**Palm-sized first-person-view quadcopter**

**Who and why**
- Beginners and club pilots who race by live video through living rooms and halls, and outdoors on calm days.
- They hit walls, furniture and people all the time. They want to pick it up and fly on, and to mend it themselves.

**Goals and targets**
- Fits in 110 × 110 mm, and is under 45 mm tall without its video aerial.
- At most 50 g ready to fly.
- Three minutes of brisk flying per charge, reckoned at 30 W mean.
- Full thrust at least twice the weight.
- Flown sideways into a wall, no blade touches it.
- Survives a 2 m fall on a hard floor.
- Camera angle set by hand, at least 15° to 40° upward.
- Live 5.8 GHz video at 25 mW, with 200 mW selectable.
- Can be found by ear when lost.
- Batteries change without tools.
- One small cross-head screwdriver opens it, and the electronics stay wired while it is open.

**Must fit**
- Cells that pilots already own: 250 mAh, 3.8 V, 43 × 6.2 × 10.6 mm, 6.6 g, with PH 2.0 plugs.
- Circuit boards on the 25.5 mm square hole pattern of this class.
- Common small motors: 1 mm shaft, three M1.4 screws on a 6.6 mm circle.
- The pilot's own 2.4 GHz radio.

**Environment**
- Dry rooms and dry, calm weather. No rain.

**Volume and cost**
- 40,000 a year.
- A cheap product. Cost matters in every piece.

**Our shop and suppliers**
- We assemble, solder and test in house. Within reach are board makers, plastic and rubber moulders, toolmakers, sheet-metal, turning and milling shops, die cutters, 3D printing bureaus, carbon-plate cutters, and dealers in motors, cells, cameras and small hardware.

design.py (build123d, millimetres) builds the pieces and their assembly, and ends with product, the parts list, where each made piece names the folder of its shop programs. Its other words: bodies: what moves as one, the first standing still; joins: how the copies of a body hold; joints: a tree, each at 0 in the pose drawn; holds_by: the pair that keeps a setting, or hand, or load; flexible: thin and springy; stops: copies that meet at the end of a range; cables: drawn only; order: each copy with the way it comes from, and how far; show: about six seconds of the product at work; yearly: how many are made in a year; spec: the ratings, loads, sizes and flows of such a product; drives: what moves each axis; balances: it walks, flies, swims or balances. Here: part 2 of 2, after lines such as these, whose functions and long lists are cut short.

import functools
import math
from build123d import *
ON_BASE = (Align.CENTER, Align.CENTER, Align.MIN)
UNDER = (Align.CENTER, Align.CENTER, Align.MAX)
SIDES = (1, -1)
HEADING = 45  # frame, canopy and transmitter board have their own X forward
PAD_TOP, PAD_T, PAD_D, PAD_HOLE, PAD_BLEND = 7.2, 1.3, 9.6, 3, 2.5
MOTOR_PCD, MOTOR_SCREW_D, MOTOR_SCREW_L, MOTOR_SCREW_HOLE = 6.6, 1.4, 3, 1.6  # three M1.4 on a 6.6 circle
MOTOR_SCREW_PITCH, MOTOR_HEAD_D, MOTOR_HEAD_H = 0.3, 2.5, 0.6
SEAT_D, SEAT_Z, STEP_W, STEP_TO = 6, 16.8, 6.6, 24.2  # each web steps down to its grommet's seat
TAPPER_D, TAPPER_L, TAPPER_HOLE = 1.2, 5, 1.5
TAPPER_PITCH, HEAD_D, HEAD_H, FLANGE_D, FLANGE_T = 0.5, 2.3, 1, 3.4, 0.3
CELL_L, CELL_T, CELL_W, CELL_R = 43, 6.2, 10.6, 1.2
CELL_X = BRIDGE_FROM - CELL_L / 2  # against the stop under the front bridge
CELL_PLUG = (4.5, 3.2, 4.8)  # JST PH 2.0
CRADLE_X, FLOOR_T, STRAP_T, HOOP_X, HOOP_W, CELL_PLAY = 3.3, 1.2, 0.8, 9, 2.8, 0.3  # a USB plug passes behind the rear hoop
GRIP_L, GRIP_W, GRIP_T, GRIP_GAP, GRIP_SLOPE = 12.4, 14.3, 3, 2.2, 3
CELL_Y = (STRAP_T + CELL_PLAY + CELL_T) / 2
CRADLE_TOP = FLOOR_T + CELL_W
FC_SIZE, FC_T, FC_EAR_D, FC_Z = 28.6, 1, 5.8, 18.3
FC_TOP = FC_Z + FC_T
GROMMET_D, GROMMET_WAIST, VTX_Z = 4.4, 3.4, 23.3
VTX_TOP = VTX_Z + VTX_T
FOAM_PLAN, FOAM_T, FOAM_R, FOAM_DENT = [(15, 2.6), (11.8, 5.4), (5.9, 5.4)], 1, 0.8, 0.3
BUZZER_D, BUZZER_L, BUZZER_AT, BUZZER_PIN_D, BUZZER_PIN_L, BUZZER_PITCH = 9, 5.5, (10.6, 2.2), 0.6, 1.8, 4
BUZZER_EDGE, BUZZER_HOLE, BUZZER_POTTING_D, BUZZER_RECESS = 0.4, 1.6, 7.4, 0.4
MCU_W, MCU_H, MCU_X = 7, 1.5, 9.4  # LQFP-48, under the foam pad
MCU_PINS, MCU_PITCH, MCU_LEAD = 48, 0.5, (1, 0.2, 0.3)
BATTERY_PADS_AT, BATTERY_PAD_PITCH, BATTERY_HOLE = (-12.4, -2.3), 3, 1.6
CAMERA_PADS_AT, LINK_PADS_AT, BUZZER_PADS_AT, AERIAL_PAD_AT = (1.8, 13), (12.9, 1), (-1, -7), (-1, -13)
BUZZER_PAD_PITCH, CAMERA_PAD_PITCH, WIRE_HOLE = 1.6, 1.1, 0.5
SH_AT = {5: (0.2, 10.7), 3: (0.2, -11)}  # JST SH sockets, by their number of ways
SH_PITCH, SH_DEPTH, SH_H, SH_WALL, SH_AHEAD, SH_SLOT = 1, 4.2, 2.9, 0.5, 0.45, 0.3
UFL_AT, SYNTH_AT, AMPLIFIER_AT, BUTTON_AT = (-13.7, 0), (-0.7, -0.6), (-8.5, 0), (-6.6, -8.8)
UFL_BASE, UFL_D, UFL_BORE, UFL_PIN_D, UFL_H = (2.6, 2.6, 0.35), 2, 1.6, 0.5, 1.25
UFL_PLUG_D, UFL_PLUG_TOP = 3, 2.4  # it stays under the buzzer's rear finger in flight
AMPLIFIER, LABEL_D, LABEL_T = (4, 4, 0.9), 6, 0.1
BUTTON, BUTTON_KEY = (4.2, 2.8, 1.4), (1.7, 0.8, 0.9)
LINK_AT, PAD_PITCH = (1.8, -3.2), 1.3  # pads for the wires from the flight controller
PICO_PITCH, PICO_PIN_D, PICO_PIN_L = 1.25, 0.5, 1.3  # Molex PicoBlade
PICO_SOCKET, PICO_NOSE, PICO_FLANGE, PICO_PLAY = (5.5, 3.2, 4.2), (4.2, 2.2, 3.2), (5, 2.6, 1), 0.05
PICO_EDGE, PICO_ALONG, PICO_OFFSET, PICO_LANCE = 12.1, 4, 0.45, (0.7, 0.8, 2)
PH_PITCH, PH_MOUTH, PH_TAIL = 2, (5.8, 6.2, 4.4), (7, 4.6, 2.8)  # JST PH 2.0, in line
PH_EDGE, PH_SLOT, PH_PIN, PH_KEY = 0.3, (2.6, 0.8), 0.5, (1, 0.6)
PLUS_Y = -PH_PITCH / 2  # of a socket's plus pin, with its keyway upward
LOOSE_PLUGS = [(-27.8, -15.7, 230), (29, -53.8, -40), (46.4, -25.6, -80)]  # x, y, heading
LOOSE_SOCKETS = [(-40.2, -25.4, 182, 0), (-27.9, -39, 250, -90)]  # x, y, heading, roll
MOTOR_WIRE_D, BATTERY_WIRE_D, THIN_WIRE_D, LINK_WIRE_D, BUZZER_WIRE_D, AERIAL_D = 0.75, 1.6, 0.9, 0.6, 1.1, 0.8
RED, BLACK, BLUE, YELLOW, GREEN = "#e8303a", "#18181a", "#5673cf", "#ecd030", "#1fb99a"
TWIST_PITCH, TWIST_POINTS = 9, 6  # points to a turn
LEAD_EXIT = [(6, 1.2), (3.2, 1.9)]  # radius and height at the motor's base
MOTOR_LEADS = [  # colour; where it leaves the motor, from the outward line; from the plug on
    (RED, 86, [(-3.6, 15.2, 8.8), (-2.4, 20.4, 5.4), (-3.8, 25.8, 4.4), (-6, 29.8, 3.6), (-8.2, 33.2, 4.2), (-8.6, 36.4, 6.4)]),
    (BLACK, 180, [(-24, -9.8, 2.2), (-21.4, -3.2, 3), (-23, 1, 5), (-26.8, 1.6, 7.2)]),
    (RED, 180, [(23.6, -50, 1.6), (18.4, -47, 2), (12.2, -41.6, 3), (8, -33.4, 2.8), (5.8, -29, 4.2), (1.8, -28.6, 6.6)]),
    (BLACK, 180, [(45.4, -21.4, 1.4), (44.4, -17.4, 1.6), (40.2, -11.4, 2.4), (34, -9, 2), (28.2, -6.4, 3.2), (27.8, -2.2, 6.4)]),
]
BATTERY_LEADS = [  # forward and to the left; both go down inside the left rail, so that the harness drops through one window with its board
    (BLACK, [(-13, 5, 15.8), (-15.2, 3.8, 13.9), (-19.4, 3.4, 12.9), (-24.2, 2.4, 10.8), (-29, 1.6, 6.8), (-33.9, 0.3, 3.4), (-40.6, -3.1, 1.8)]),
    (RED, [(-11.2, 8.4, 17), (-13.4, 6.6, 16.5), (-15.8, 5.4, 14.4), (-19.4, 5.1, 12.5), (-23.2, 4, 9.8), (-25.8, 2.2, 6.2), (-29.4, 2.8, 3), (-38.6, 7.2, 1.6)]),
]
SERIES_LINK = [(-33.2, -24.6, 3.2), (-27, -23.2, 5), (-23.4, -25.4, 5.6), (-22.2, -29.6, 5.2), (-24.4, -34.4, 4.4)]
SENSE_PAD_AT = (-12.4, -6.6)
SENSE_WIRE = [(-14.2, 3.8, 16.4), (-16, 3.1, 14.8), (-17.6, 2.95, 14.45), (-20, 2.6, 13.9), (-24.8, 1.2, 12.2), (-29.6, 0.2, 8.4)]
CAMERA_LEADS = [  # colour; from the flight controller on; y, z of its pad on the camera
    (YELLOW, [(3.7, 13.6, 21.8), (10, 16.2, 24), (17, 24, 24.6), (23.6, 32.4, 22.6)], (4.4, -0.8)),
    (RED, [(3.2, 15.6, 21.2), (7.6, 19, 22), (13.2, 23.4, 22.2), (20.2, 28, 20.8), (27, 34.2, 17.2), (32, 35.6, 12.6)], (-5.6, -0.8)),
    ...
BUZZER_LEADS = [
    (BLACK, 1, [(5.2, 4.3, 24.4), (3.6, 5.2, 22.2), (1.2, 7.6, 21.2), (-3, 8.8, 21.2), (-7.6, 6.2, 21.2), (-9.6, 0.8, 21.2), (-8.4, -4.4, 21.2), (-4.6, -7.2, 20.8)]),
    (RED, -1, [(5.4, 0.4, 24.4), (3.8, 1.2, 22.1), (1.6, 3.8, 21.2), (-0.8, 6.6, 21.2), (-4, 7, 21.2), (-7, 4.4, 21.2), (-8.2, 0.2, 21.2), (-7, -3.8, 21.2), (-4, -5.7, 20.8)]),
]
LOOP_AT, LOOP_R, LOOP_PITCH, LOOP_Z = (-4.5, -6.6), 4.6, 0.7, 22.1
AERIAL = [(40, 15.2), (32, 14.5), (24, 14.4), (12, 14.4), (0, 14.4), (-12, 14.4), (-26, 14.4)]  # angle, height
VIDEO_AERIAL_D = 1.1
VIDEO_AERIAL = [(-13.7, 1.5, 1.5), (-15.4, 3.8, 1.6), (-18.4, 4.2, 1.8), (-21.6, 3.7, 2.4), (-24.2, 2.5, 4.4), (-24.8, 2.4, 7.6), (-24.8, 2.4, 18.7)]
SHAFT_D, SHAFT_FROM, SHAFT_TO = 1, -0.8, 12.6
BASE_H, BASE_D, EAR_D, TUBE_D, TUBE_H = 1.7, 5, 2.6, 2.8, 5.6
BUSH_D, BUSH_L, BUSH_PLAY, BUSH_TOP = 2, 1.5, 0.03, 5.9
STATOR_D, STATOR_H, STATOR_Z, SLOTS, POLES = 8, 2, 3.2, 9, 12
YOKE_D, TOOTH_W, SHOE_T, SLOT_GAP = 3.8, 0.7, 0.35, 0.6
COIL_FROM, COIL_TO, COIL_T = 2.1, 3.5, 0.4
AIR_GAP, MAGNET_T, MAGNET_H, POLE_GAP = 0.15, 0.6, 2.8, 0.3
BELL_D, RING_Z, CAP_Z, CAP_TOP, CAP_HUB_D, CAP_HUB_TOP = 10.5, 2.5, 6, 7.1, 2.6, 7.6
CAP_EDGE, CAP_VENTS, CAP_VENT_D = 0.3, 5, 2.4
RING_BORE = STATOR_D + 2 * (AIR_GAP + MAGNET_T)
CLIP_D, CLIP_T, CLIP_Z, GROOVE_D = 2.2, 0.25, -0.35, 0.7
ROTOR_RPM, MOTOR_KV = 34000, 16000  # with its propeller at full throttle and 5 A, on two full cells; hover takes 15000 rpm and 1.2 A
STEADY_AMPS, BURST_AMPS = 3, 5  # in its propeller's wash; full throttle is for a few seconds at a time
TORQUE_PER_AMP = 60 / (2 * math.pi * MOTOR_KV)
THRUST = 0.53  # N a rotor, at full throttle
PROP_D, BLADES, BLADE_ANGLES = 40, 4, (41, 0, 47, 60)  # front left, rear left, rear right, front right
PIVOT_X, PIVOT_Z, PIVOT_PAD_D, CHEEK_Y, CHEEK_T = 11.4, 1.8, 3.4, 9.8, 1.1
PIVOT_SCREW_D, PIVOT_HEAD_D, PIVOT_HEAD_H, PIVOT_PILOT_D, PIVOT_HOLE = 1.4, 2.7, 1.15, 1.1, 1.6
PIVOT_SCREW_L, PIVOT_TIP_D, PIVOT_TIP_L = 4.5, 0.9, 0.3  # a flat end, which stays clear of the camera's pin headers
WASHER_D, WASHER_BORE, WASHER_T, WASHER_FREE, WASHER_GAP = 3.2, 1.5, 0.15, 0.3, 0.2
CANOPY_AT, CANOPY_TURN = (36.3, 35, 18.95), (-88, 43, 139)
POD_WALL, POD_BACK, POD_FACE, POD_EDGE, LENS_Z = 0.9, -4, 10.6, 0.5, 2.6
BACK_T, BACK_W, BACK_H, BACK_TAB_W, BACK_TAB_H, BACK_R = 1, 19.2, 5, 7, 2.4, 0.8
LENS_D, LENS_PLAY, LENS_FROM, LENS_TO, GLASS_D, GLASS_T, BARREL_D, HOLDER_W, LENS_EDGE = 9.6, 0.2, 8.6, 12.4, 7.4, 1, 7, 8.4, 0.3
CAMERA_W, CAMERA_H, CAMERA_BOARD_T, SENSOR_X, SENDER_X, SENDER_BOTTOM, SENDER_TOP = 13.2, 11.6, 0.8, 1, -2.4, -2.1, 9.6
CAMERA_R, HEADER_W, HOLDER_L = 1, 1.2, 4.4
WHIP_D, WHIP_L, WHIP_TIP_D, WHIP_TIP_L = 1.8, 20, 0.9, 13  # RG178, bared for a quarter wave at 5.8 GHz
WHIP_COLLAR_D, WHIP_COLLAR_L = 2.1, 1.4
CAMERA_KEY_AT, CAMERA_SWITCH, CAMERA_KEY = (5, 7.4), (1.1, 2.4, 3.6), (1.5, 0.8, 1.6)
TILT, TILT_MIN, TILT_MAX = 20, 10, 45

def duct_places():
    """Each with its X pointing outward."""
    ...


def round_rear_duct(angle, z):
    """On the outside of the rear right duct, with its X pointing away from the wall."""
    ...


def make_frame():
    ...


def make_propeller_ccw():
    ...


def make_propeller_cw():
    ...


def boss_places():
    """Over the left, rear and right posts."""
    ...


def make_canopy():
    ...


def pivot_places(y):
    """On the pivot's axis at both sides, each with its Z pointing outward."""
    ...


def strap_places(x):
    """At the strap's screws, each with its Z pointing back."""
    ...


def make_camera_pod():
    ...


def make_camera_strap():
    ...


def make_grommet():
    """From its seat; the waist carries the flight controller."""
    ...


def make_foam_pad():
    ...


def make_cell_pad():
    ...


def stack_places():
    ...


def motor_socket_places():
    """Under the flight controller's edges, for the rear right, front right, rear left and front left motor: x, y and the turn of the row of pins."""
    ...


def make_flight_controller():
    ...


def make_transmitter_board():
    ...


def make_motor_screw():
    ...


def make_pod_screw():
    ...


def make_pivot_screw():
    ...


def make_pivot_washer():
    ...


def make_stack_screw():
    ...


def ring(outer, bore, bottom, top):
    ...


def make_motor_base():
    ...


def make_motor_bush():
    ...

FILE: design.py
def make_motor_stator():
    with BuildPart() as stator:
        with BuildSketch(Plane.XY.offset(STATOR_Z)):
            Circle(STATOR_D / 2)
            Circle(STATOR_D / 2 - SHOE_T, mode=Mode.SUBTRACT)
            with PolarLocations(STATOR_D / 2, SLOTS, 180 / SLOTS):
                Rectangle(4 * SHOE_T, SLOT_GAP, mode=Mode.SUBTRACT)
            with PolarLocations(0, SLOTS):
                Rectangle((STATOR_D - SHOE_T) / 2, TOOTH_W, align=(Align.MIN, Align.CENTER))
            Circle(YOKE_D / 2)
            Circle(TUBE_D / 2, mode=Mode.SUBTRACT)
        extrude(amount=STATOR_H)
    return stator.part


def make_motor_winding():
    """Nine coils, and the ring of their links."""
    with BuildPart() as coil:
        with BuildSketch(Plane.YZ.offset(COIL_FROM)), Locations((0, STATOR_Z + STATOR_H / 2)):
            RectangleRounded(TOOTH_W + 2 * COIL_T, STATOR_H + 2 * COIL_T, COIL_T)
            Rectangle(TOOTH_W, STATOR_H, mode=Mode.SUBTRACT)
        extrude(amount=COIL_TO - COIL_FROM)
    with BuildPart() as winding:
        with PolarLocations(0, SLOTS):
            add(coil.part)
        add(ring(2 * COIL_TO - COIL_T, 2 * COIL_FROM + COIL_T, STATOR_Z - 2 * COIL_T, STATOR_Z - COIL_T / 2))
    return winding.part


def make_motor_magnets():
    bottom = STATOR_Z + (STATOR_H - MAGNET_H) / 2
    with BuildPart() as magnets:
        add(ring(RING_BORE, RING_BORE - 2 * MAGNET_T, bottom, bottom + MAGNET_H))
        with PolarLocations(STATOR_D / 2, POLES):
            Box(2 * MAGNET_T, POLE_GAP, CAP_Z, align=ON_BASE, mode=Mode.SUBTRACT)
    return magnets.part


def make_motor_ring():
    return ring(BELL_D, RING_BORE, RING_Z, CAP_Z)


def make_motor_cap():
    with BuildPart() as cap:
        add(ring(BELL_D, SHAFT_D, CAP_Z, CAP_TOP))
        chamfer(cap.edges().filter_by(GeomType.CIRCLE).group_by(Axis.Z)[-1].sort_by(SortBy.RADIUS)[-1], CAP_EDGE)
        add(ring(CAP_HUB_D, SHAFT_D, CAP_TOP, CAP_HUB_TOP))
        with Locations((0, 0, CAP_TOP)), PolarLocations((CAP_HUB_D + RING_BORE) / 4, CAP_VENTS):
            Hole(CAP_VENT_D / 2, CAP_TOP - CAP_Z)
    return cap.part


def make_motor_shaft():
    with BuildPart() as shaft:
        with Locations((0, 0, SHAFT_FROM)):
            Cylinder(SHAFT_D / 2, SHAFT_TO - SHAFT_FROM, align=ON_BASE)
        chamfer(shaft.edges().filter_by(GeomType.CIRCLE), 0.1)
        add(ring(CLIP_D, GROOVE_D, CLIP_Z, CLIP_Z + CLIP_T), mode=Mode.SUBTRACT)
    return shaft.part


def make_motor_clip():
    with BuildPart() as clip:
        add(ring(CLIP_D, GROOVE_D, CLIP_Z, CLIP_Z + CLIP_T))
        Box(CLIP_D, GROOVE_D - 0.1, CLIP_D, align=(Align.MIN, Align.CENTER, Align.CENTER), mode=Mode.SUBTRACT)
    return clip.part


def make_motor_socket():
    """From the board's underside, hanging down; the shell lies toward -Y of the pins."""
    with BuildPart() as socket:
        with Locations((0, -PICO_OFFSET)):
            Box(*PICO_SOCKET, align=UNDER)
            with Locations((0, 0, -PICO_SOCKET[2])):
                Box(PICO_NOSE[0] + PICO_PLAY, PICO_NOSE[1] + PICO_PLAY, PICO_NOSE[2], align=ON_BASE, mode=Mode.SUBTRACT)
        with GridLocations(PICO_PITCH, 0, 3, 1):
            Cylinder(PICO_PIN_D / 2 - PICO_PLAY, PICO_PIN_L, align=ON_BASE)
            Cylinder(PICO_PIN_D / 2 - PICO_PLAY, PICO_NOSE[2], align=UNDER)
    return socket.part


def make_motor_plug():
    """From the face where the wires enter, with its nose along Z and its lances toward -Y."""
    length = PICO_FLANGE[2] + PICO_NOSE[2]
    with BuildPart() as plug:
        Box(*PICO_NOSE[:2], length, align=ON_BASE)
        with Locations((0, PICO_NOSE[1] / 2)):
            Box(*PICO_FLANGE, align=(Align.CENTER, Align.MAX, Align.MIN))
        with GridLocations(PICO_PITCH, 0, 3, 1):
            Cylinder(MOTOR_WIRE_D / 2 + PICO_PLAY, PICO_FLANGE[2], align=ON_BASE, mode=Mode.SUBTRACT)
            with Locations((0, PICO_OFFSET, length)):
                Hole(PICO_PIN_D / 2 - PICO_PLAY, PICO_NOSE[2] - PICO_PIN_D)
            with Locations((0, -PICO_NOSE[1] / 2, PICO_FLANGE[2])):
                Box(*PICO_LANCE, align=ON_BASE, mode=Mode.SUBTRACT)
    return plug.part


def make_battery_socket():
    """From the face where the wires enter, with its mouth along X."""
    ahead = (Align.MIN, Align.CENTER, Align.CENTER)
    with BuildPart() as socket:
        Box(*PH_TAIL, align=ahead)
        with Locations((PH_TAIL[0], 0)):
            Box(*PH_MOUTH, align=ahead)
        chamfer(socket.edges().filter_by(Axis.X), PH_EDGE)
        with Locations((PH_TAIL[0] + PH_MOUTH[0] - CELL_PLUG[0], 0)):
            Box(CELL_PLUG[0], CELL_PLUG[2], CELL_PLUG[1], align=ahead, mode=Mode.SUBTRACT)
            with Locations((CELL_PLUG[0] - PH_SLOT[0], 0)):
                Box(PH_SLOT[0], PH_MOUTH[1], PH_SLOT[1], align=ahead, mode=Mode.SUBTRACT)
            with Locations((0, 0, CELL_PLUG[1] / 2)):
                Box(CELL_PLUG[0], *PH_KEY, align=ahead, mode=Mode.SUBTRACT)
            with GridLocations(0, PH_PITCH, 1, 2):
                Box(CELL_PLUG[0] - 1, PH_PIN, PH_PIN, align=ahead)
        with Locations(Rot(0, -90, 0)), GridLocations(0, PH_PITCH, 1, 2):
            Hole(BATTERY_WIRE_D / 2 + PICO_PLAY, PH_TAIL[0] / 2)
    return socket.part


def make_cell():
    """On edge, with its plug toward -X."""
    with BuildPart() as cell:
        Box(CELL_L, CELL_T, CELL_W)
        fillet(cell.edges() - cell.faces().sort_by(Axis.X)[0].edges(), CELL_R)
        with Locations((-CELL_L / 2, 0)):
            Box(*CELL_PLUG, align=(Align.MAX, Align.CENTER, Align.CENTER))
            with Locations((0, CELL_PLUG[1] / 2)):
                Box(CELL_PLUG[0], *PH_KEY[::-1], align=(Align.MAX, Align.CENTER, Align.CENTER))
        with Locations(Location((-CELL_L / 2 - CELL_PLUG[0], 0, 0), (0, -90, 0))), GridLocations(PH_PITCH, 0, 2, 1):
            Hole(PH_PIN, CELL_PLUG[0] - 1)
    return cell.part


def make_processor():
    with BuildPart() as chip:
        Box(MCU_W, MCU_W, MCU_H, align=ON_BASE)
        with PolarLocations(MCU_W / 2, 4), GridLocations(0, MCU_PITCH, 1, MCU_PINS // 4):
            Box(*MCU_LEAD, align=(Align.MIN, Align.CENTER, Align.MIN))
    return chip.part


def make_buzzer():
    """From its middle, with its sound hole along X."""
    with BuildPart() as buzzer:
        with BuildSketch(Plane.YZ):
            Circle(BUZZER_D / 2)
        extrude(amount=BUZZER_L / 2, both=True)
        fillet(buzzer.edges().filter_by(GeomType.CIRCLE), BUZZER_EDGE)
        with Locations(Plane.YZ.offset(BUZZER_L / 2)):
            Hole(BUZZER_HOLE / 2, BUZZER_L / 2)
        with Locations(Plane.ZY.offset(BUZZER_L / 2)):
            Hole(BUZZER_POTTING_D / 2, BUZZER_RECESS)
        with Locations(Plane.ZY.offset(BUZZER_L / 2)), GridLocations(0, BUZZER_PITCH, 1, 2):
            Hole(BUZZER_PIN_D / 2, BUZZER_PIN_L)
    return buzzer.part


def make_buzzer_pin():
    with BuildPart() as pin:
        with BuildSketch(Plane.YZ.offset(-BUZZER_L / 2)):
            Circle(BUZZER_PIN_D / 2)
        extrude(amount=BUZZER_PIN_L, both=True)
    return pin.part


def sh_socket(ways):
    """Side entry, with its mouth along X and its contacts' slots and tails behind."""
    width = SH_PITCH * (ways + 2)
    with BuildPart() as socket:
        with Locations((SH_AHEAD, 0)):
            Box(SH_DEPTH, width, SH_H, align=ON_BASE)
            with Locations((2 * SH_WALL, 0, SH_WALL)):
                Box(SH_DEPTH, width - 2 * SH_WALL, SH_H - 2 * SH_WALL, align=ON_BASE, mode=Mode.SUBTRACT)
            with Locations((-SH_DEPTH / 2, 0)), GridLocations(0, SH_PITCH, 1, ways):
                Box(2 * SH_WALL, SH_SLOT, SH_H, align=ON_BASE, mode=Mode.SUBTRACT)
                Box(4 * SH_WALL, SH_SLOT, SH_SLOT, align=ON_BASE)
                with Locations((2 * SH_WALL, 0, SH_H / 2)):
                    Box(SH_DEPTH / 2, SH_SLOT, SH_WALL, align=(Align.MIN, Align.CENTER, Align.CENTER))
    return socket.part


def make_control_socket():
    return sh_socket(5)


def make_camera_socket():
    return sh_socket(3)


def make_antenna_socket():
    """Hirose U.FL."""
    with BuildPart() as socket:
        Box(*UFL_BASE, align=ON_BASE)
        add(ring(UFL_D, UFL_BORE, 0, UFL_H))
        Cylinder(UFL_PIN_D / 2, UFL_H, align=ON_BASE)
    return socket.part


def make_antenna_plug():
    """Over the U.FL socket, from its board."""
    with BuildPart() as plug:
        add(ring(UFL_PLUG_D, UFL_D, UFL_BASE[2], UFL_H))
        with Locations((0, 0, UFL_H)):
            Cylinder(UFL_PLUG_D / 2, UFL_PLUG_TOP - UFL_H, align=ON_BASE)
    return plug.part


def make_button():
    with BuildPart() as button:
        Box(*BUTTON, align=ON_BASE)
        chamfer(button.edges().filter_by(Axis.Z), 0.2)
    return button.part


def make_button_key():
    with BuildPart() as key:
        with Locations((0, -BUTTON[1] / 2, BUTTON[2] / 2)):
            Box(*BUTTON_KEY, align=(Align.CENTER, Align.MAX, Align.CENTER))
    return key.part


def make_amplifier():
    with BuildPart() as chip:
        Box(*AMPLIFIER, align=ON_BASE)
    return chip.part


def make_label():
    with BuildPart() as label:
        Cylinder(LABEL_D / 2, LABEL_T, align=ON_BASE)
    return label.part


def make_camera():
    """Sender board with its channel key, sensor board, their pin headers, the lens holder and the lens; about the pod's pivot."""
    with BuildPart() as camera:
        for x, bottom, top in ((SENDER_X, SENDER_BOTTOM, SENDER_TOP), (SENSOR_X, LENS_Z - CAMERA_H / 2, LENS_Z + CAMERA_H / 2)):
            with BuildSketch(Plane.YZ.offset(x)), Locations((0, (bottom + top) / 2)):
                RectangleRounded(CAMERA_W, top - bottom, CAMERA_R)
            extrude(amount=CAMERA_BOARD_T)
        with BuildSketch(Plane.YZ.offset(SENDER_X)), Locations((0, LENS_Z)), GridLocations(CAMERA_W - 2 * HEADER_W, 0, 2, 1):
            Rectangle(HEADER_W, HOLDER_W)
        extrude(amount=SENSOR_X - SENDER_X)
        with BuildSketch(Plane.YZ.offset(POD_BACK)), Locations((0, LENS_Z + BACK_H / 4)):
            Rectangle(HOLDER_W, BACK_H)
        extrude(amount=SENDER_X - POD_BACK)
        with Locations((SENDER_X, *CAMERA_KEY_AT)):
            for size in (CAMERA_SWITCH, CAMERA_KEY):
                Box(*size, align=(Align.MAX, Align.CENTER, Align.CENTER))
        with BuildSketch(Plane.YZ.offset(SENSOR_X)), Locations((0, LENS_Z)):
            RectangleRounded(HOLDER_W, HOLDER_W, CAMERA_R)
        extrude(amount=HOLDER_L)
        with Locations(Location((SENSOR_X, 0, LENS_Z), (0, 90, 0))):
            Cylinder(BARREL_D / 2, LENS_FROM - SENSOR_X, align=ON_BASE)
        with Locations(Location((LENS_TO, 0, LENS_Z), (0, 90, 0))):
            Cylinder(LENS_D / 2, LENS_TO - LENS_FROM, align=UNDER)
            CounterSinkHole(GLASS_D / 2, LENS_D / 2 - 0.6, GLASS_T, counter_sink_angle=120)
        fillet(camera.edges().filter_by(GeomType.CIRCLE).group_by(Axis.X)[-1].sort_by(SortBy.RADIUS)[-1], LENS_EDGE)
    return camera.part


def make_camera_glass():
    with BuildPart() as glass:
        with BuildSketch(Plane.XY):
            with BuildLine():
                back = LENS_TO - GLASS_T
                Polyline((LENS_TO, 0), (back, 0), (back, GLASS_D / 2), (back + GLASS_T / 3, GLASS_D / 2))
                TangentArc((LENS_TO, 0), (back + GLASS_T / 3, GLASS_D / 2), tangent=(0, 1))
            make_face()
        revolve(axis=Axis.X)
    return glass.part


def make_whip():
    with BuildPart() as whip:
        Cylinder(WHIP_D / 2, WHIP_L, align=ON_BASE)
        with Locations((0, 0, WHIP_L)):
            Cylinder(WHIP_COLLAR_D / 2, WHIP_COLLAR_L, align=UNDER)
    return whip.part


def make_whip_tip():
    with BuildPart() as tip:
        Cylinder(WHIP_TIP_D / 2, WHIP_TIP_L, align=ON_BASE)
    return tip.part


# Places

FLIGHT = Rot(0, 0, HEADING)
SENDER = FLIGHT * Pos(0, 0, VTX_TOP)
MOTORS = [FLIGHT * place * Pos(0, 0, PAD_TOP) for place in duct_places()]
ROTORS = [Pos(motor.position) * Rot(0, 0, angle) for motor, angle in zip(MOTORS, BLADE_ANGLES)]
SOCKETS = [Location((x, y, FC_Z), turn) for x, y, turn in motor_socket_places()]
PLUGS = [SOCKETS[-1] * Pos(0, -PICO_OFFSET, -PICO_SOCKET[2] - PICO_FLANGE[2])]
PLUGS += [Pos(x, y, PICO_NOSE[1] / 2) * Rot(0, 0, heading - 90) * Rot(-90, 0, 0) for x, y, heading in LOOSE_PLUGS]
BATTERY_SOCKETS = [Pos(x, y, PH_MOUTH[1 if roll else 2] / 2) * Rot(0, 0, heading) * Rot(roll, 0, 0) for x, y, heading, roll in LOOSE_SOCKETS]
BUZZER = FLIGHT * Pos(*BUZZER_AT, FC_TOP + MCU_H + FOAM_T - FOAM_DENT + BUZZER_D / 2)
CANOPY = Pos(CANOPY_AT) * Rot(*CANOPY_TURN)
PIVOT = CANOPY * Pos(PIVOT_X, 0, PIVOT_Z)
POD = PIVOT * Rot(0, -TILT, 0)
WHIP = POD * Pos(SENDER_X + CAMERA_BOARD_T / 2, 0, SENDER_TOP)


def point(place, *xyz):
    return (place * Pos(*xyz)).position


def way(place, *xyz):
    return point(place, *xyz) - place.position


def listed(vector):
    return [round(v, 3) for v in Vector(vector)]

# Wires


def cable(d, colour, points, last_body="frame", first=None, last=None):
    """Each point heads from the one before it to the one after."""
    points = [Vector(p) for p in points]
    chords = [(b - a).normalized() for a, b in zip(points, points[1:])]
    ways = [a + b for a, b in zip(chords, chords[1:])]
    ways = [first or 2 * chords[0] - ways[0].normalized(), *ways, last or 2 * chords[-1] - ways[-1].normalized()]
    bodies = ["frame"] * len(chords) + [last_body]
    return {"d": d, "finish": f"{colour} plastic", "through": [[body, listed(p), listed(w.normalized())] for body, p, w in zip(bodies, points, ways)]}


def motor_lead(motor, plug, colour, leaves, route):
    """Three twisted wires, from the plug to the winding."""
    ends = [point(motor * Rot(0, 0, leaves), r, 0, z) for r, z in LEAD_EXIT]
    line = Edge.make_spline([plug.position, *map(Vector, route), *ends], [way(plug, 0, 0, -1), ends[1] - ends[0]])
    steps = round(TWIST_POINTS * line.length / TWIST_PITCH)
    strands = [[point(plug, PICO_PITCH * k, 0, 0)] for k in (-1, 0, 1)]
    across = way(plug, 1, 0, 0)
    for step in range(TWIST_POINTS // 2 + 1, steps + 1):
        middle, ahead = line @ (step / steps), line % (step / steps)
        across = (across - ahead * across.dot(ahead)).normalized()
        for k, strand in enumerate(strands):
            turn = 30 - 120 * k + 360 * step / TWIST_POINTS
            strand.append(middle + across.rotate(Axis((0, 0, 0), ahead), turn) * MOTOR_WIRE_D / math.sqrt(3))
    return [cable(MOTOR_WIRE_D, colour, strand, first=way(plug, 0, 0, -1)) for strand in strands]


def pad(at, k, count, turn=0, pitch=PAD_PITCH, z=FC_TOP):
    return point(Location((*at, z), turn), pitch * (k - (count - 1) / 2), 0, 0)


def harness():
    """Motor leads, battery leads, their link and its sense wire, the wires to camera, transmitter board and buzzer, and both aerials."""
    wires = []
    for motor, plug, lead in zip(MOTORS, PLUGS, MOTOR_LEADS):
        wires += motor_lead(motor, plug, *lead)
    first, second = BATTERY_SOCKETS
    # In series: red to the first socket's plus, blue from its minus to the second's plus, black to the second's minus
    for k, (socket, y, (colour, route)) in enumerate(zip((second, first), (-PLUS_Y, PLUS_Y), BATTERY_LEADS)):
        points = [pad(BATTERY_PADS_AT, k, 2, 90, BATTERY_PAD_PITCH, FC_Z), *(point(FLIGHT, *p) for p in route), point(socket, 0, y, 0)]
        wires.append(cable(BATTERY_WIRE_D, colour, points, last=way(socket, 1, 0, 0)))
    points = [point(first, 0, -PLUS_Y, 0), *SERIES_LINK, point(second, 0, PLUS_Y, 0)]
    wires.append(cable(BATTERY_WIRE_D, BLUE, points, first=way(first, -1, 0, 0), last=way(second, 1, 0, 0)))
    for k, (colour, route, (y, z)) in enumerate(CAMERA_LEADS):
        wires.append(cable(THIN_WIRE_D, colour, [pad(CAMERA_PADS_AT, k, 5, pitch=CAMERA_PAD_PITCH), *route, point(POD, SENDER_X, y, z)], "camera"))
    for k in range(4):
        start, end, r = pad(LINK_PADS_AT, k, 4, 90), pad(LINK_AT, k, 4, 270, z=VTX_Z), LOOP_R - k * LOOP_PITCH
        loop = [point(FLIGHT * Location((*LOOP_AT, LOOP_Z), turn), ahead, -r, 0) for turn, ahead in ((0, 2 * LOOP_R), (0, 0), (-60, 0), (-120, 0), (-180, 0))]
        wires.append(cable(LINK_WIRE_D, BLACK, [start, *loop, point(FLIGHT, *end)]))
    for k, (colour, side, route) in enumerate(BUZZER_LEADS):
        start = point(BUZZER, -(BUZZER_L + BUZZER_PIN_L) / 2, side * BUZZER_PITCH / 2, 0)
        end = pad(BUZZER_PADS_AT, k, 2, 90, BUZZER_PAD_PITCH)
        wires.append(cable(BUZZER_WIRE_D, colour, [start, *(point(FLIGHT, *p) for p in [*route, end])]))
    aerial = [point(FLIGHT * round_rear_duct(*at), AERIAL_D / 2, 0, 0) for at in AERIAL]
    sense = [(*SENSE_PAD_AT, FC_Z), *(point(FLIGHT, *p) for p in SENSE_WIRE), Vector(SERIES_LINK[2]) + (0, 0, BATTERY_WIRE_D / 2)]
    wires.append(cable(LINK_WIRE_D, YELLOW, sense))
    wires.append(cable(VIDEO_AERIAL_D, BLACK, [point(SENDER, *p) for p in VIDEO_AERIAL]))
    return [*wires, cable(AERIAL_D, BLACK, [(*AERIAL_PAD_AT, FC_Z), *aerial])]


if __name__ == "__main__":
    frame, flight_controller, transmitter_board = make_frame(), make_flight_controller(), make_transmitter_board()
    canopy, camera_pod, camera_strap = make_canopy(), make_camera_pod(), make_camera_strap()
    propeller_ccw, propeller_cw, grommet, foam_pad = make_propeller_ccw(), make_propeller_cw(), make_grommet(), make_foam_pad()
    base, bush, stator, winding = make_motor_base(), make_motor_bush(), make_motor_stator(), make_motor_winding()
    magnets, flux_ring, cap, shaft, clip = make_motor_magnets(), make_motor_ring(), make_motor_cap(), make_motor_shaft(), make_motor_clip()
    motor_screw, stack_screw, pod_screw, pivot_screw = make_motor_screw(), make_stack_screw(), make_pod_screw(), make_pivot_screw()
    motor_socket, motor_plug, battery_socket, cell = make_motor_socket(), make_motor_plug(), make_battery_socket(), make_cell()
    processor, buzzer, antenna_socket, amplifier, label = make_processor(), make_buzzer(), make_antenna_socket(), make_amplifier(), make_label()
    button, button_key, buzzer_pin, antenna_plug = make_button(), make_button_key(), make_buzzer_pin(), make_antenna_plug()
    control_socket, camera_socket, cell_pad, pivot_washer = make_control_socket(), make_camera_socket(), make_cell_pad(), make_pivot_washer()
    camera, camera_glass, whip, whip_tip = make_camera(), make_camera_glass(), make_whip(), make_whip_tip()
    assembly = Compound(children=[
        FLIGHT * frame,  # Frame-1
        *[motor * base for motor in MOTORS],  # Motor base
        *[motor * bush for motor in MOTORS],  # Lower bush
        *[motor * Pos(0, 0, BUSH_TOP - BUSH_L) * bush for motor in MOTORS],  # Upper bush
        *[motor * stator for motor in MOTORS],  # Stator
        *[motor * winding for motor in MOTORS],  # Winding
        *[rotor * magnets for rotor in ROTORS],  # Magnets
        *[rotor * flux_ring for rotor in ROTORS],  # Flux ring
        *[rotor * cap for rotor in ROTORS],  # Bell cap
        *[rotor * shaft for rotor in ROTORS],  # Motor shaft
        *[rotor * clip for rotor in ROTORS],  # Shaft clip
        *[motor * ear * Pos(0, 0, -PAD_T) * Rot(180, 0, 0) * motor_screw for motor in MOTORS for ear in PolarLocations(MOTOR_PCD / 2, 3)],  # Motor screw
        *[rotor * Pos(0, 0, CAP_HUB_TOP) * propeller_cw for rotor in ROTORS[0::2]],  # Propeller CW
        *[rotor * Pos(0, 0, CAP_HUB_TOP) * propeller_ccw for rotor in ROTORS[1::2]],  # Propeller CCW
        *[post * Pos(0, 0, SEAT_Z) * grommet for post in stack_places()],  # Grommet
        Pos(0, 0, FC_Z) * flight_controller,  # Flight controller-1
        FLIGHT * Pos(MCU_X, 0, FC_TOP) * processor,  # Processor-1
        *[place * motor_socket for place in SOCKETS],  # Motor socket
        FLIGHT * Pos(0, 0, FC_TOP + MCU_H) * foam_pad,  # Foam pad-1
        BUZZER * buzzer,  # Buzzer-1
        *[BUZZER * Pos(0, side * BUZZER_PITCH / 2) * buzzer_pin for side in SIDES],  # Buzzer pin
        FLIGHT * Pos(0, 0, VTX_Z) * transmitter_board,  # Transmitter board-1
        SENDER * Pos(*UFL_AT) * antenna_socket,  # Antenna socket-1
        SENDER * Pos(*UFL_AT) * antenna_plug,  # Antenna plug-1
        SENDER * Pos(*SH_AT[5]) * control_socket,  # Control socket-1
        SENDER * Pos(*SH_AT[3]) * camera_socket,  # Camera socket-1
        SENDER * Pos(*AMPLIFIER_AT) * amplifier,  # Amplifier-1
        SENDER * Pos(*AMPLIFIER_AT, AMPLIFIER[2]) * label,  # Label-1
        SENDER * Location(BUTTON_AT, -HEADING) * button,  # Button-1
        SENDER * Location(BUTTON_AT, -HEADING) * button_key,  # Button key-1
        *[SENDER * post * stack_screw for post in boss_places()],  # Stack screw
        *[place * motor_plug for place in PLUGS],  # Motor plug
        *[place * battery_socket for place in BATTERY_SOCKETS],  # Battery socket
        *[FLIGHT * Pos(CELL_X, side * CELL_Y, FLOOR_T + CELL_W / 2) * cell for side in SIDES],  # Cell
        FLIGHT * Location((CRADLE_X, 0, CRADLE_TOP + GRIP_GAP), (0, GRIP_SLOPE, 0)) * Pos(0, 0, -GRIP_T) * cell_pad,  # Cell pad-1
        CANOPY * canopy,  # Canopy-1
        POD * camera_pod,  # Camera pod-1
        POD * camera,  # Camera-1
        POD * Pos(0, 0, LENS_Z) * camera_glass,  # Camera glass-1
        WHIP * whip,  # Whip-1
        WHIP * Pos(0, 0, WHIP_L) * whip_tip,  # Whip tip-1
        POD * camera_strap,  # Camera strap-1

        *[POD * place * pod_screw for place in strap_places(POD_BACK - BACK_T)],  # Strap screw
        *[POD * place * pivot_screw for place in pivot_places(CHEEK_Y + CHEEK_T + WASHER_GAP)],  # Pivot screw
        *[POD * place * pivot_washer for place in pivot_places(CHEEK_Y + CHEEK_T)],  # Pivot washer
    ])


MOTOR = "brushless outrunner motor SE0802, 16000 rpm/V, 7.6 V 5 A in bursts"
CAMERA = "FPV camera, 700 lines, with 25 mW transmitter and whip aerial, 5 V 1 W"
SOUNDER = "magnetic buzzer 9 x 5.5, 5 V 30 mA"
SWITCH = "side-push tactile switch C&K KMS221G, 32 V 50 mA"
CORNERS = ("front left", "rear left", "rear right", "front right")
PROPELLERS = ("Propeller CW-1", "Propeller CCW-1", "Propeller CW-2", "Propeller CCW-2")
FIXED, TURNING = ("Motor base", "Lower bush", "Upper bush", "Stator", "Winding"), ("Magnets", "Flux ring", "Bell cap", "Motor shaft", "Shaft clip")
CAMERA_PARTS = ["Camera-1", "Camera glass-1", "Whip-1", "Whip tip-1"]
SENDER_PARTS = ["Antenna socket-1", "Control socket-1", "Camera socket-1", "Amplifier-1"]
POD_PARTS = ["Camera pod-1", "Camera strap-1", *CAMERA_PARTS, "Strap screw-1", "Strap screw-2", "Pivot screw-1", "Pivot screw-2", "Pivot washer-1", "Pivot washer-2"]
UP, DOWN = [0, 0, 1], [0, 0, -1]


def copies(name, count):
    return [f"{name}-{k + 1}" for k in range(count)]


def bought(name, material, finish, grams, **more):
    return {"bought": name, "material": material, "finish": finish, "grams": grams, **more}


def thread(male, d, pitch, start, length):
    return {"male": male, "d": d, "pitch": pitch, "from": listed(start), "to": listed(Vector(start) + (0, 0, length))}


def spin(turns):
    """Diagonal pairs turn against each other."""
    return {f"{corner} rotor": 360 * turns * (1 if k % 2 else -1) for k, corner in enumerate(CORNERS)}


product = {
    "name": "Mobula7 ducted FPV quadcopter",
    "yearly": 40000,
    "balances": True,
    "pieces": {
        "Frame": {"folder": "frame", "material": "PP", "finish": "#46474b plastic"},
        "Propeller CW": {"folder": "propeller_cw", "material": "PA6", "finish": "#524c4e plastic"},
        "Propeller CCW": {"folder": "propeller_ccw", "material": "PA6", "finish": "#524c4e plastic"},
        "Canopy": {"folder": "canopy", "material": "PP", "finish": "#5c5957 plastic"},
        "Camera pod": {"folder": "camera_pod", "material": "PP", "finish": "#38383a plastic"},
        "Camera strap": {"folder": "camera_strap", "material": "PP", "finish": "#38383a plastic", "flexible": True},
        "Grommet": {"folder": "grommet", "material": "silicone", "finish": "black rubber"},
        "Foam pad": {"folder": "foam_pad", "material": "foam", "finish": "black rubber"},
        "Cell pad": {"folder": "cell_pad", "material": "foam", "finish": "black rubber"},
        "Flight controller": {"folder": "flight_controller", "material": "FR4", "finish": "black plastic"},
        "Transmitter board": {"folder": "transmitter_board", "material": "FR4", "finish": "black plastic"},
        "Motor base": bought(MOTOR, "aluminium", "#c81e3c paint", 0.17, threads=[thread(False, MOTOR_SCREW_D, MOTOR_SCREW_PITCH, ear.position, BASE_H) for ear in PolarLocations(MOTOR_PCD / 2, 3)]),
        "Lower bush": bought(MOTOR, "sintered bronze", "bronze", 0.03),
        "Upper bush": bought(MOTOR, "sintered bronze", "bronze", 0.03),
        "Stator": bought(MOTOR, "electrical steel", "steel", 0.36),
        "Winding": bought(MOTOR, "copper", "copper", 0.32),
        "Magnets": bought(MOTOR, "neodymium", "nickel", 0.32),
        "Flux ring": bought(MOTOR, "steel", "#2a2a2c paint", 0.43),
        "Bell cap": bought(MOTOR, "aluminium", "#c81e3c paint", 0.19),
        "Motor shaft": bought(MOTOR, "stainless steel", "steel", 0.08),
        "Shaft clip": bought(MOTOR, "spring steel", "steel", 0.005),
        "Motor screw": bought("pan head screw M1.4x3 with thread-locking patch", "steel", "blackened steel", 0.05, threads=[thread(True, MOTOR_SCREW_D, MOTOR_SCREW_PITCH, (0, 0, 0), -MOTOR_SCREW_L)]),
        "Stack screw": bought("flange head tapping screw 1.2x5", "steel", "blackened steel", 0.07, threads=[thread(True, TAPPER_D, -TAPPER_PITCH, (0, 0, 0), -TAPPER_L)]),
        "Strap screw": {"bought": "TAPPING 1.2x5", "finish": "blackened steel"},
        "Pivot screw": bought("flat-ended pan head tapping screw 1.4x4.5", "steel", "blackened steel", 0.1, threads=[thread(True, PIVOT_SCREW_D, -TAPPER_PITCH, (0, 0, 0), -PIVOT_SCREW_L)]),
        "Pivot washer": bought("curved spring washer 1.5 x 3.2 x 0.15, 0.3 high", "spring steel", "blackened steel", 0.01, flexible=True),
        "Processor": bought("microcontroller STM32F303CCT6, LQFP-48, 3.3 V", "epoxy", "black plastic", 0.18),
        "Motor socket": bought("header Molex PicoBlade 53047-0310", "PA66", "white plastic", 0.08),
        "Motor plug": bought("plug of 1.25 mm pitch, three ways, for PicoBlade headers", "PA66", "white plastic", 0.05),
        "Battery socket": bought("keyed in-line socket for JST PH 2.0 plugs, two solid pins", "PA66", "white plastic", 0.3),
        "Cell": bought("lithium polymer cell 3.8 V 250 mAh 30C, 60C in bursts, with JST PH 2.0 plug", "lithium polymer", "#b9bcc0 plastic", 6.6),
        "Buzzer": bought(SOUNDER, "PPO", "black plastic", 0.7),
        "Buzzer pin": bought(SOUNDER, "brass", "steel", 0.01),
        "Antenna socket": bought("coaxial socket Hirose U.FL-R-SMT-1", "brass", "gold", 0.02),
        "Antenna plug": bought("5.8 GHz whip aerial on 1.13 mm coaxial cable, with U.FL plug", "brass", "gold", 0.1),
        "Control socket": bought("header JST SH SM05B-SRSS-TB", "PA9T", "#efe6d4 plastic", 0.08),
        "Camera socket": bought("header JST SH SM03B-SRSS-TB", "PA9T", "#efe6d4 plastic", 0.06),
        "Amplifier": bought("5.8 GHz power amplifier RFPA5542, QFN-20, 5 V", "epoxy", "black plastic", 0.04),
        "Label": bought("round adhesive label 6 mm", "paper", "white paint", 0.003),
        "Button": bought(SWITCH, "PA66", "#e8e2d8 plastic", 0.03),
        "Button key": bought(SWITCH, "PA66", "black plastic", 0.002),
        "Camera": bought(CAMERA, "FR4 and ABS", "black plastic", 3),
        "Camera glass": bought(CAMERA, "glass", "clear", 0.08),
        "Whip": bought(CAMERA, "coaxial cable RG178", "#c89488 plastic", 0.15),
        "Whip tip": bought(CAMERA, "PTFE", "#e8e6e4 plastic", 0.02),
    },
    "bodies": {
        "frame": ["Frame-1"],
        **{f"{corner} rotor": [*(f"{name}-{k + 1}" for name in TURNING), PROPELLERS[k]] for k, corner in enumerate(CORNERS)},
        "camera": POD_PARTS,
    },
    "joins": [
        # The cells have no join: they go in to their stop, and slide out to the rear against the friction of their pad
        *([propeller, shaft, "press"] for propeller, shaft in zip(PROPELLERS, copies("Motor shaft", 4))),
        *([grommet, "Frame-1", "press"] for grommet in copies("Grommet", 4)),
        *([name, "Flight controller-1", "solder"] for name in ["Processor-1", *copies("Motor socket", 4)]),
        *([name, "Transmitter board-1", "solder"] for name in [*SENDER_PARTS, "Button-1"]),
        ["Foam pad-1", "Processor-1", "glue"],
        ["Buzzer-1", "Foam pad-1", "rests"],  # on its leads, until the canopy goes on
        *([pin, "Buzzer-1", "press"] for pin in copies("Buzzer pin", 2)),  # they come potted in the buzzer
        ["Label-1", "Amplifier-1", "glue"],
        ["Antenna plug-1", "Antenna socket-1", "press"],
        ["Motor plug-1", "Motor socket-4", "press"],  # a friction lock, pulled by hand
        ["Cell pad-1", "Frame-1", "press"],
    ],
    "joints": [
        *({"name": f"{corner} rotor", "type": "hinge", "on": "frame", "moves": f"{corner} rotor", "at": listed(motor.position), "axis": UP} for corner, motor in zip(CORNERS, MOTORS)),
        {"name": "camera tilt", "type": "hinge", "on": "frame", "moves": "camera", "at": listed(PIVOT.position), "axis": listed(way(PIVOT, 0, -1, 0)),
         "range": [TILT_MIN - TILT, TILT_MAX - TILT], "holds_by": ["Canopy-1", "Camera pod-1"]},
    ],
    "stops": [{"joint": "camera tilt", "at": end - TILT, "between": ["Camera pod-1", "Canopy-1"]} for end in (TILT_MIN, TILT_MAX)],
    "drives": [{"joint": f"{corner} rotor", "by": [f"Stator-{k}", f"Magnets-{k}"], "speed": 6 * ROTOR_RPM,
                "rated": round(TORQUE_PER_AMP * STEADY_AMPS, 5), "peak": round(TORQUE_PER_AMP * BURST_AMPS, 5)} for k, corner in enumerate(CORNERS, 1)],
    # Battery, 7.6 V, 4 A in the mean and 15 A in bursts: two cells in series through the PH 2.0 sockets, red and black lead,
    #   a 20 A fuse against a dead short, and a 0.5 milliohm shunt, by which the processor holds the throttle to those 15 A.
    #   As on all such aircraft, the plugs carry more than their catalogue's 2 A, and the cells, which are charged outside,
    #   have no protection chip: the processor measures each one's voltage, by the sense wire from their link,
    #   warns by buzzer and display, and brings the craft down when either falls to 3.2 V.
    #   Four drives on the flight controller, 5 A each and 6 A in bursts: three twisted wires to each motor, no encoder or brake;
    #   a drive whose propeller is blocked turns itself off.
    # 5 V, 1 A, from the step-down converter, which a step-up converter feeds on one cell: camera 0.2 A (five wires), transmitter board up to 0.4 A (four), buzzer 0.03 A (two, switched by Q1).
    # 3.3 V, 0.5 A, from the regulator: processor, gyroscope, display chip, receiver with its aerial, the drives' controllers, 0.2 A in all.
    #   USB feeds this regulator alone, through a diode: the 5 V rail and the motors stay dead.
    # Stop: the radio's arming switch or the loss of its signal cuts all drives; pulling a cell's plug cuts the supply.
    # Arming, warnings, the limits on current and cell voltage, and commutation are the work of firmware, which is no part of this design
    "cables": harness(),
    # The wires are no steps here: each is soldered to its board before that board goes on
    # For flight, the buzzer is pushed between its fingers and the loop of the camera's wires behind its prong,
    # the video aerial is threaded through its vent, the stack screws are taken out and driven through the canopy's bosses, and all plugs go in
    "order": [
        {"put": ["Frame-1"]},
        {"put": ["Cell pad-1"], "from": DOWN, "travel": 15},
        *({"put": [f"{name}-{k}" for name in FIXED + TURNING], "from": UP, "travel": 30} for k in range(1, 5)),
        {"put": copies("Motor screw", 12), "from": DOWN, "travel": 10},
        {"group": "controller", "steps": [
            {"put": ["Flight controller-1"]},
            {"put": ["Processor-1"], "from": UP, "travel": 10},
            {"put": copies("Motor socket", 4), "from": DOWN, "travel": 10},
            {"put": copies("Grommet", 4), "from": UP, "travel": 10}]},
        {"put": ["@controller"], "from": UP, "travel": 30},
        {"put": ["Motor plug-1"], "from": DOWN, "travel": 20},
        {"put": ["Foam pad-1"], "from": UP, "travel": 20},
        {"group": "transmitter", "steps": [
            {"put": ["Transmitter board-1"]},
            {"put": SENDER_PARTS, "from": UP, "travel": 10},
            {"put": ["Antenna plug-1"], "from": UP, "travel": 10},
            {"put": ["Button-1", "Button key-1"], "from": UP, "travel": 10},
            {"put": ["Label-1"], "from": UP, "travel": 10}]},
        {"put": ["@transmitter"], "from": UP, "travel": 20},
        {"put": copies("Stack screw", 3), "from": UP, "travel": 15},
        {"put": ["Buzzer-1", *copies("Buzzer pin", 2)], "from": UP, "travel": 20},
        {"put": list(PROPELLERS), "from": UP, "travel": 20},  # with the shaft's foot on an anvil, through the hole in the pad
        *({"put": [cell], "from": listed(way(FLIGHT, -1, 0, 0)), "travel": 70} for cell in copies("Cell", 2)),
        {"put": copies("Motor plug", 4)[1:] + copies("Battery socket", 2), "from": [0, -1, 0], "travel": 4},
        {"group": "canopy", "steps": [
            {"put": ["Camera pod-1"]},
            {"put": CAMERA_PARTS, "from": listed(way(POD, -1, 0, 0)), "travel": 25},
            {"put": ["Camera strap-1"], "from": listed(way(POD, -1, 0, 0)), "travel": 10},
            {"put": copies("Strap screw", 2), "from": listed(way(POD, -1, 0, 0)), "travel": 10},
            {"put": ["Canopy-1"], "from": listed(way(CANOPY, 0, 0, 1)), "travel": 45},
            *({"put": [f"{name}-{k}"], "from": listed(way(PIVOT, 0, side, 0)), "travel": 10} for k, side in enumerate(SIDES, 1) for name in ("Pivot washer", "Pivot screw"))]},
        {"put": ["@canopy"], "from": listed(Vector(1, 1, 1).normalized()), "travel": 60},
    ],
    "show": [
        {"move": {"camera tilt": TILT_MAX - TILT}, "seconds": 1},
        {"move": {"camera tilt": 0}, "seconds": 0.7},
        {"light": True, "seconds": 0.3},
        {"move": spin(1), "seconds": 1},
        {"move": spin(12), "seconds": 3, "steady": True},
    ],
    "spec": {"grams": 44, "volts": 7.6, "watts": 30, "run_hours": 0.05,
             "loads": [{"on": base, "newtons": THRUST, "way": UP} for base in copies("Motor base", 4)]},
}
